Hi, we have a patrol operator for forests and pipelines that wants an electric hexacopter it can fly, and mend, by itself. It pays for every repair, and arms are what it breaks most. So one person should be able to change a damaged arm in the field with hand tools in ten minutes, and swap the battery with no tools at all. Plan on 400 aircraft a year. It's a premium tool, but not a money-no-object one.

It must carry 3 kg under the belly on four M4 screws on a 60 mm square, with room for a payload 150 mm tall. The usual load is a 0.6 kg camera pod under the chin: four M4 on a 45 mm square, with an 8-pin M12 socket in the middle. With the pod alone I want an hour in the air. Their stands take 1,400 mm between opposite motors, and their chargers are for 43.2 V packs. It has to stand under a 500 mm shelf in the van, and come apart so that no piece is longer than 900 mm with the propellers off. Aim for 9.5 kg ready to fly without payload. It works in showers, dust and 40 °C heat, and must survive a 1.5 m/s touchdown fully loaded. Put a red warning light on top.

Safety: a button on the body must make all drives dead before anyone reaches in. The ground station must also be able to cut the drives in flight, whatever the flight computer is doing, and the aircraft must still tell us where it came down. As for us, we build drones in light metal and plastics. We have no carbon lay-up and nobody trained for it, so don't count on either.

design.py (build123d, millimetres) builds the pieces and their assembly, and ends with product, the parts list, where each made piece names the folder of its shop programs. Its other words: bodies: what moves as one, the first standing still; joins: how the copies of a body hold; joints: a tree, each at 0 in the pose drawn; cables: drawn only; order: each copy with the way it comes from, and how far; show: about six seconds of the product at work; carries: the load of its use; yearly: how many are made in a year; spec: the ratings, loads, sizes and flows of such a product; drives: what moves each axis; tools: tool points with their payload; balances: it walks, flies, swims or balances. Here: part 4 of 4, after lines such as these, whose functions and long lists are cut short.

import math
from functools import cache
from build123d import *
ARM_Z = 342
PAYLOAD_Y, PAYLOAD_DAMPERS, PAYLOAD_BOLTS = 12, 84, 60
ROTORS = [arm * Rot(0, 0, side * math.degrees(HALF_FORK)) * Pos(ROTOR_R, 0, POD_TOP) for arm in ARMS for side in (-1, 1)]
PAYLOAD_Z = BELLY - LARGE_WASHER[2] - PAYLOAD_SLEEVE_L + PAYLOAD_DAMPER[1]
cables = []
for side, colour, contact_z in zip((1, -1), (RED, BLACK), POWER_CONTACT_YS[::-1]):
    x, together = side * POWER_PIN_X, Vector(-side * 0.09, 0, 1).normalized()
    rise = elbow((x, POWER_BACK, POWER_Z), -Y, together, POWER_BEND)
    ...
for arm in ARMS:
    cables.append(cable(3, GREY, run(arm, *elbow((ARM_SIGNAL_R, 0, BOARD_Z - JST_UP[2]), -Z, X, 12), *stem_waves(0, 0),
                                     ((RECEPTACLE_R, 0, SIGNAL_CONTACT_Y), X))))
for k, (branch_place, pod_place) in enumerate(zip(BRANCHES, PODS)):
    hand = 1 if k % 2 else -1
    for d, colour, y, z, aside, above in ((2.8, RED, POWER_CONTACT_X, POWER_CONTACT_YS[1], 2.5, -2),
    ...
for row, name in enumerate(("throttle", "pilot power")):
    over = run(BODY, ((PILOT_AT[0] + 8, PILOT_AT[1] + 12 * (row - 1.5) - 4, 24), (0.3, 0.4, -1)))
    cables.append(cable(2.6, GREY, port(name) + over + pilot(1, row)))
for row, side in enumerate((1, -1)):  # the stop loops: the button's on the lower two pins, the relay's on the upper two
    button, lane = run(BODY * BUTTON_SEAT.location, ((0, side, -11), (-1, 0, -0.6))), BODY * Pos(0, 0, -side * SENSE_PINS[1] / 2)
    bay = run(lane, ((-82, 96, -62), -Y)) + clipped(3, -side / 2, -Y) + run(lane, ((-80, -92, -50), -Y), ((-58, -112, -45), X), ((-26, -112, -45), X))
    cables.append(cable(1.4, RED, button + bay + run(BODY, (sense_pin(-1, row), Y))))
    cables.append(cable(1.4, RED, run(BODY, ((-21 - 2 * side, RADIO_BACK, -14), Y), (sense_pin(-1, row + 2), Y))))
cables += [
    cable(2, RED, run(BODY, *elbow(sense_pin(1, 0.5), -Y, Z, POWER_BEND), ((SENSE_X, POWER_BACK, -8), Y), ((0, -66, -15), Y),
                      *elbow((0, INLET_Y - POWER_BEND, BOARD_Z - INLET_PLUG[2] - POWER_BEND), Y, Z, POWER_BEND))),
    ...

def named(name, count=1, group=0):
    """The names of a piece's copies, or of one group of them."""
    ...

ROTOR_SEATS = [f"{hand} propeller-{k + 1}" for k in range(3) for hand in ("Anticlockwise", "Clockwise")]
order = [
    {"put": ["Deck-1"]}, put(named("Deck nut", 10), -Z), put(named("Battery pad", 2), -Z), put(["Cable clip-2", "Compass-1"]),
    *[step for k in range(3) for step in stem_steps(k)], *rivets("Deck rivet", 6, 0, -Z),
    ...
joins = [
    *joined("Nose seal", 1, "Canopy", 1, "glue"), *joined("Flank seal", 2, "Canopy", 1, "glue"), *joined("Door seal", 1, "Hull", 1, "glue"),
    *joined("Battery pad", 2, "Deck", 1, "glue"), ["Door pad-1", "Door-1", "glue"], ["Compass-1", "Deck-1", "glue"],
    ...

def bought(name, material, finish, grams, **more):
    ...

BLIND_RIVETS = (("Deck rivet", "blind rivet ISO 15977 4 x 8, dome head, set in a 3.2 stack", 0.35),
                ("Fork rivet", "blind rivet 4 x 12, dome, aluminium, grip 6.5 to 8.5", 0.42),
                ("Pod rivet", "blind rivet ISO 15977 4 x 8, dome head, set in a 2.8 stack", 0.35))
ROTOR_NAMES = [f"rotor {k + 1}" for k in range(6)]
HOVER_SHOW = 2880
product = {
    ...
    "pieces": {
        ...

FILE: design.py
        **{name: bought("large or penny washer ISO7093 M3, 9 x 0.8, stainless", "stainless steel 304", "stainless steel", 0.35)
           for name in ("Pilot damper washer", "Stern washer")},
        "O-ring": {"bought": "ORING 24.5x2", "material": "rubber NBR"}, "Dowel": {"bought": "ISO2338 4x20"},
        "Spring pin": bought("slotted spring pin ISO 8752 3 x 20, stainless", "stainless spring steel 301", "stainless steel", 0.66, flexible=True),
        **{name: bought(size, "aluminium AlMg3.5", "aluminium", grams, set=True) for name, size, grams in BLIND_RIVETS},
        **{name + " mandrel": bought(size, "mild steel", "zinc steel", grams + 0.05) for name, size, grams in BLIND_RIVETS},
        **{name: {"bought": size, "finish": "stainless steel"} for name, size in (
            ("Socket screw", "ISO7380 M3x5"), ("Deck screw", "ISO7380 M3x6"), ("Board screw", "ISO7380 M3x6"), ("Radio screw", "ISO7380 M3x16"),
            ("Controller screw", "ISO7380 M3x6"), ("Cover screw", "ISO7380 M3x8"), ("Saddle screw", "ISO7380 M3x8"),
            ("Hinge screw", "ISO7380 M3x5"), ("Plug screw", "ISO4762 M2x6"), ("Receptacle screw", "ISO4762 M2x6"),
            ("Propeller screw", "ISO7380 M3x14"), ("Pilot damper screw", "ISO7380 M3x20"), ("Spigot screw", "ISO4762 M3x12"),
            ("Motor screw", "ISO4762 M4x10"), ("Collar screw", "ISO4026 M3x5"), ("Payload nut", "CLINCH M4"),
            ("Foot nut", "CLINCH M3"), ("Head nut", "CLINCH M3"), ("Deck nut", "CLINCH M3"), ("Canopy nut", "CLINCH M3"),
            ("Cross screw", "ISO7380 M3x5"), ("Tie screw", "ISO7380 M3x6"), ("Stern screw", "ISO7380 M3x6"),
            ("Cross nut", "CLINCH M3"), ("Tie nut", "CLINCH M3"),
            ("Board post", "STANDOFF M3x8"), ("High post", "STANDOFF M3x10"), ("Cover post", "STANDOFF M3x30"))},
        **{name: {"bought": size, "material": "stainless steel 304", "finish": "blackened steel"} for name, size in (
            ("Front canopy screw", "ISO7380 M3x25"), ("Rear canopy screw", "ISO7380 M3x12"), ("Damper screw", "ISO7380 M3x30"))},
        "Canopy washer": {"bought": "NYLON M3", "finish": "black plastic"},
        "Door insert": {"bought": "INSERT M4x8"}, "Camera insert": {"bought": "INSERT M4x8"}},
    # The forks pull out when their collars are unscrewed, and the battery slides out once its door is folded down. All are locked in flight and
    # count as frame, as does the payload plate, which rides on rubber
    "bodies": {"frame": ["Deck-1"],
               **{name: [f"Motor bell-{k + 1}", ROTOR_SEATS[k], f"Clamp plate-{k + 1}", *named("Propeller screw", 4, k)]
                  for k, name in enumerate(ROTOR_NAMES)}},
    "joins": joins,
    "joints": [{"name": name, "type": "hinge", "on": "frame", "moves": name, "at": list(place.position), "axis": [0, 0, 1]}
               for name, place in zip(ROTOR_NAMES, ROTORS)],
    # Direct drive, 0.095 N m an ampere: 0.7 N m and 23 N of thrust at 2400 rpm hover with 3 kg; 1.45 N m and 46 N at 3400 rpm
    "drives": [{"joint": name, "by": [f"Motor stator-{k + 1}", f"Motor bell-{k + 1}"], "rated": 1, "peak": 1.7, "speed": 20400}
               for k, name in enumerate(ROTOR_NAMES)],
    "tools": [{"on": "Payload plate-1", "at": [0, PAYLOAD_Y, ARM_Z + PAYLOAD_Z], "payload_kg": 3}],
    "balances": True,
    "cables": cables,
    "order": order,
    "carries": [{"on": ["Payload plate-1"], "newtons": 30}, {"on": named("Camera insert", 4), "newtons": 6}],
    "show": [{"light": True, "seconds": 0.5},
             {"move": {name: (-1) ** k * HOVER_SHOW / 8 for k, name in enumerate(ROTOR_NAMES)}, "seconds": 1.5, "steady": True},
             {"move": {name: (-1) ** k * HOVER_SHOW for k, name in enumerate(ROTOR_NAMES)}, "seconds": 4, "steady": True}],
    "spec": {"grams": 9500, "volts": 43.2, "watts": 975, "run_hours": 1, "size": [2060, None, 415],
             "loads": [{"on": f"Motor base-{k + 1}", "newtons": 46, "way": [0, 0, 1], "at": list(place.position)} for k, place in enumerate(ROTORS)]},
}
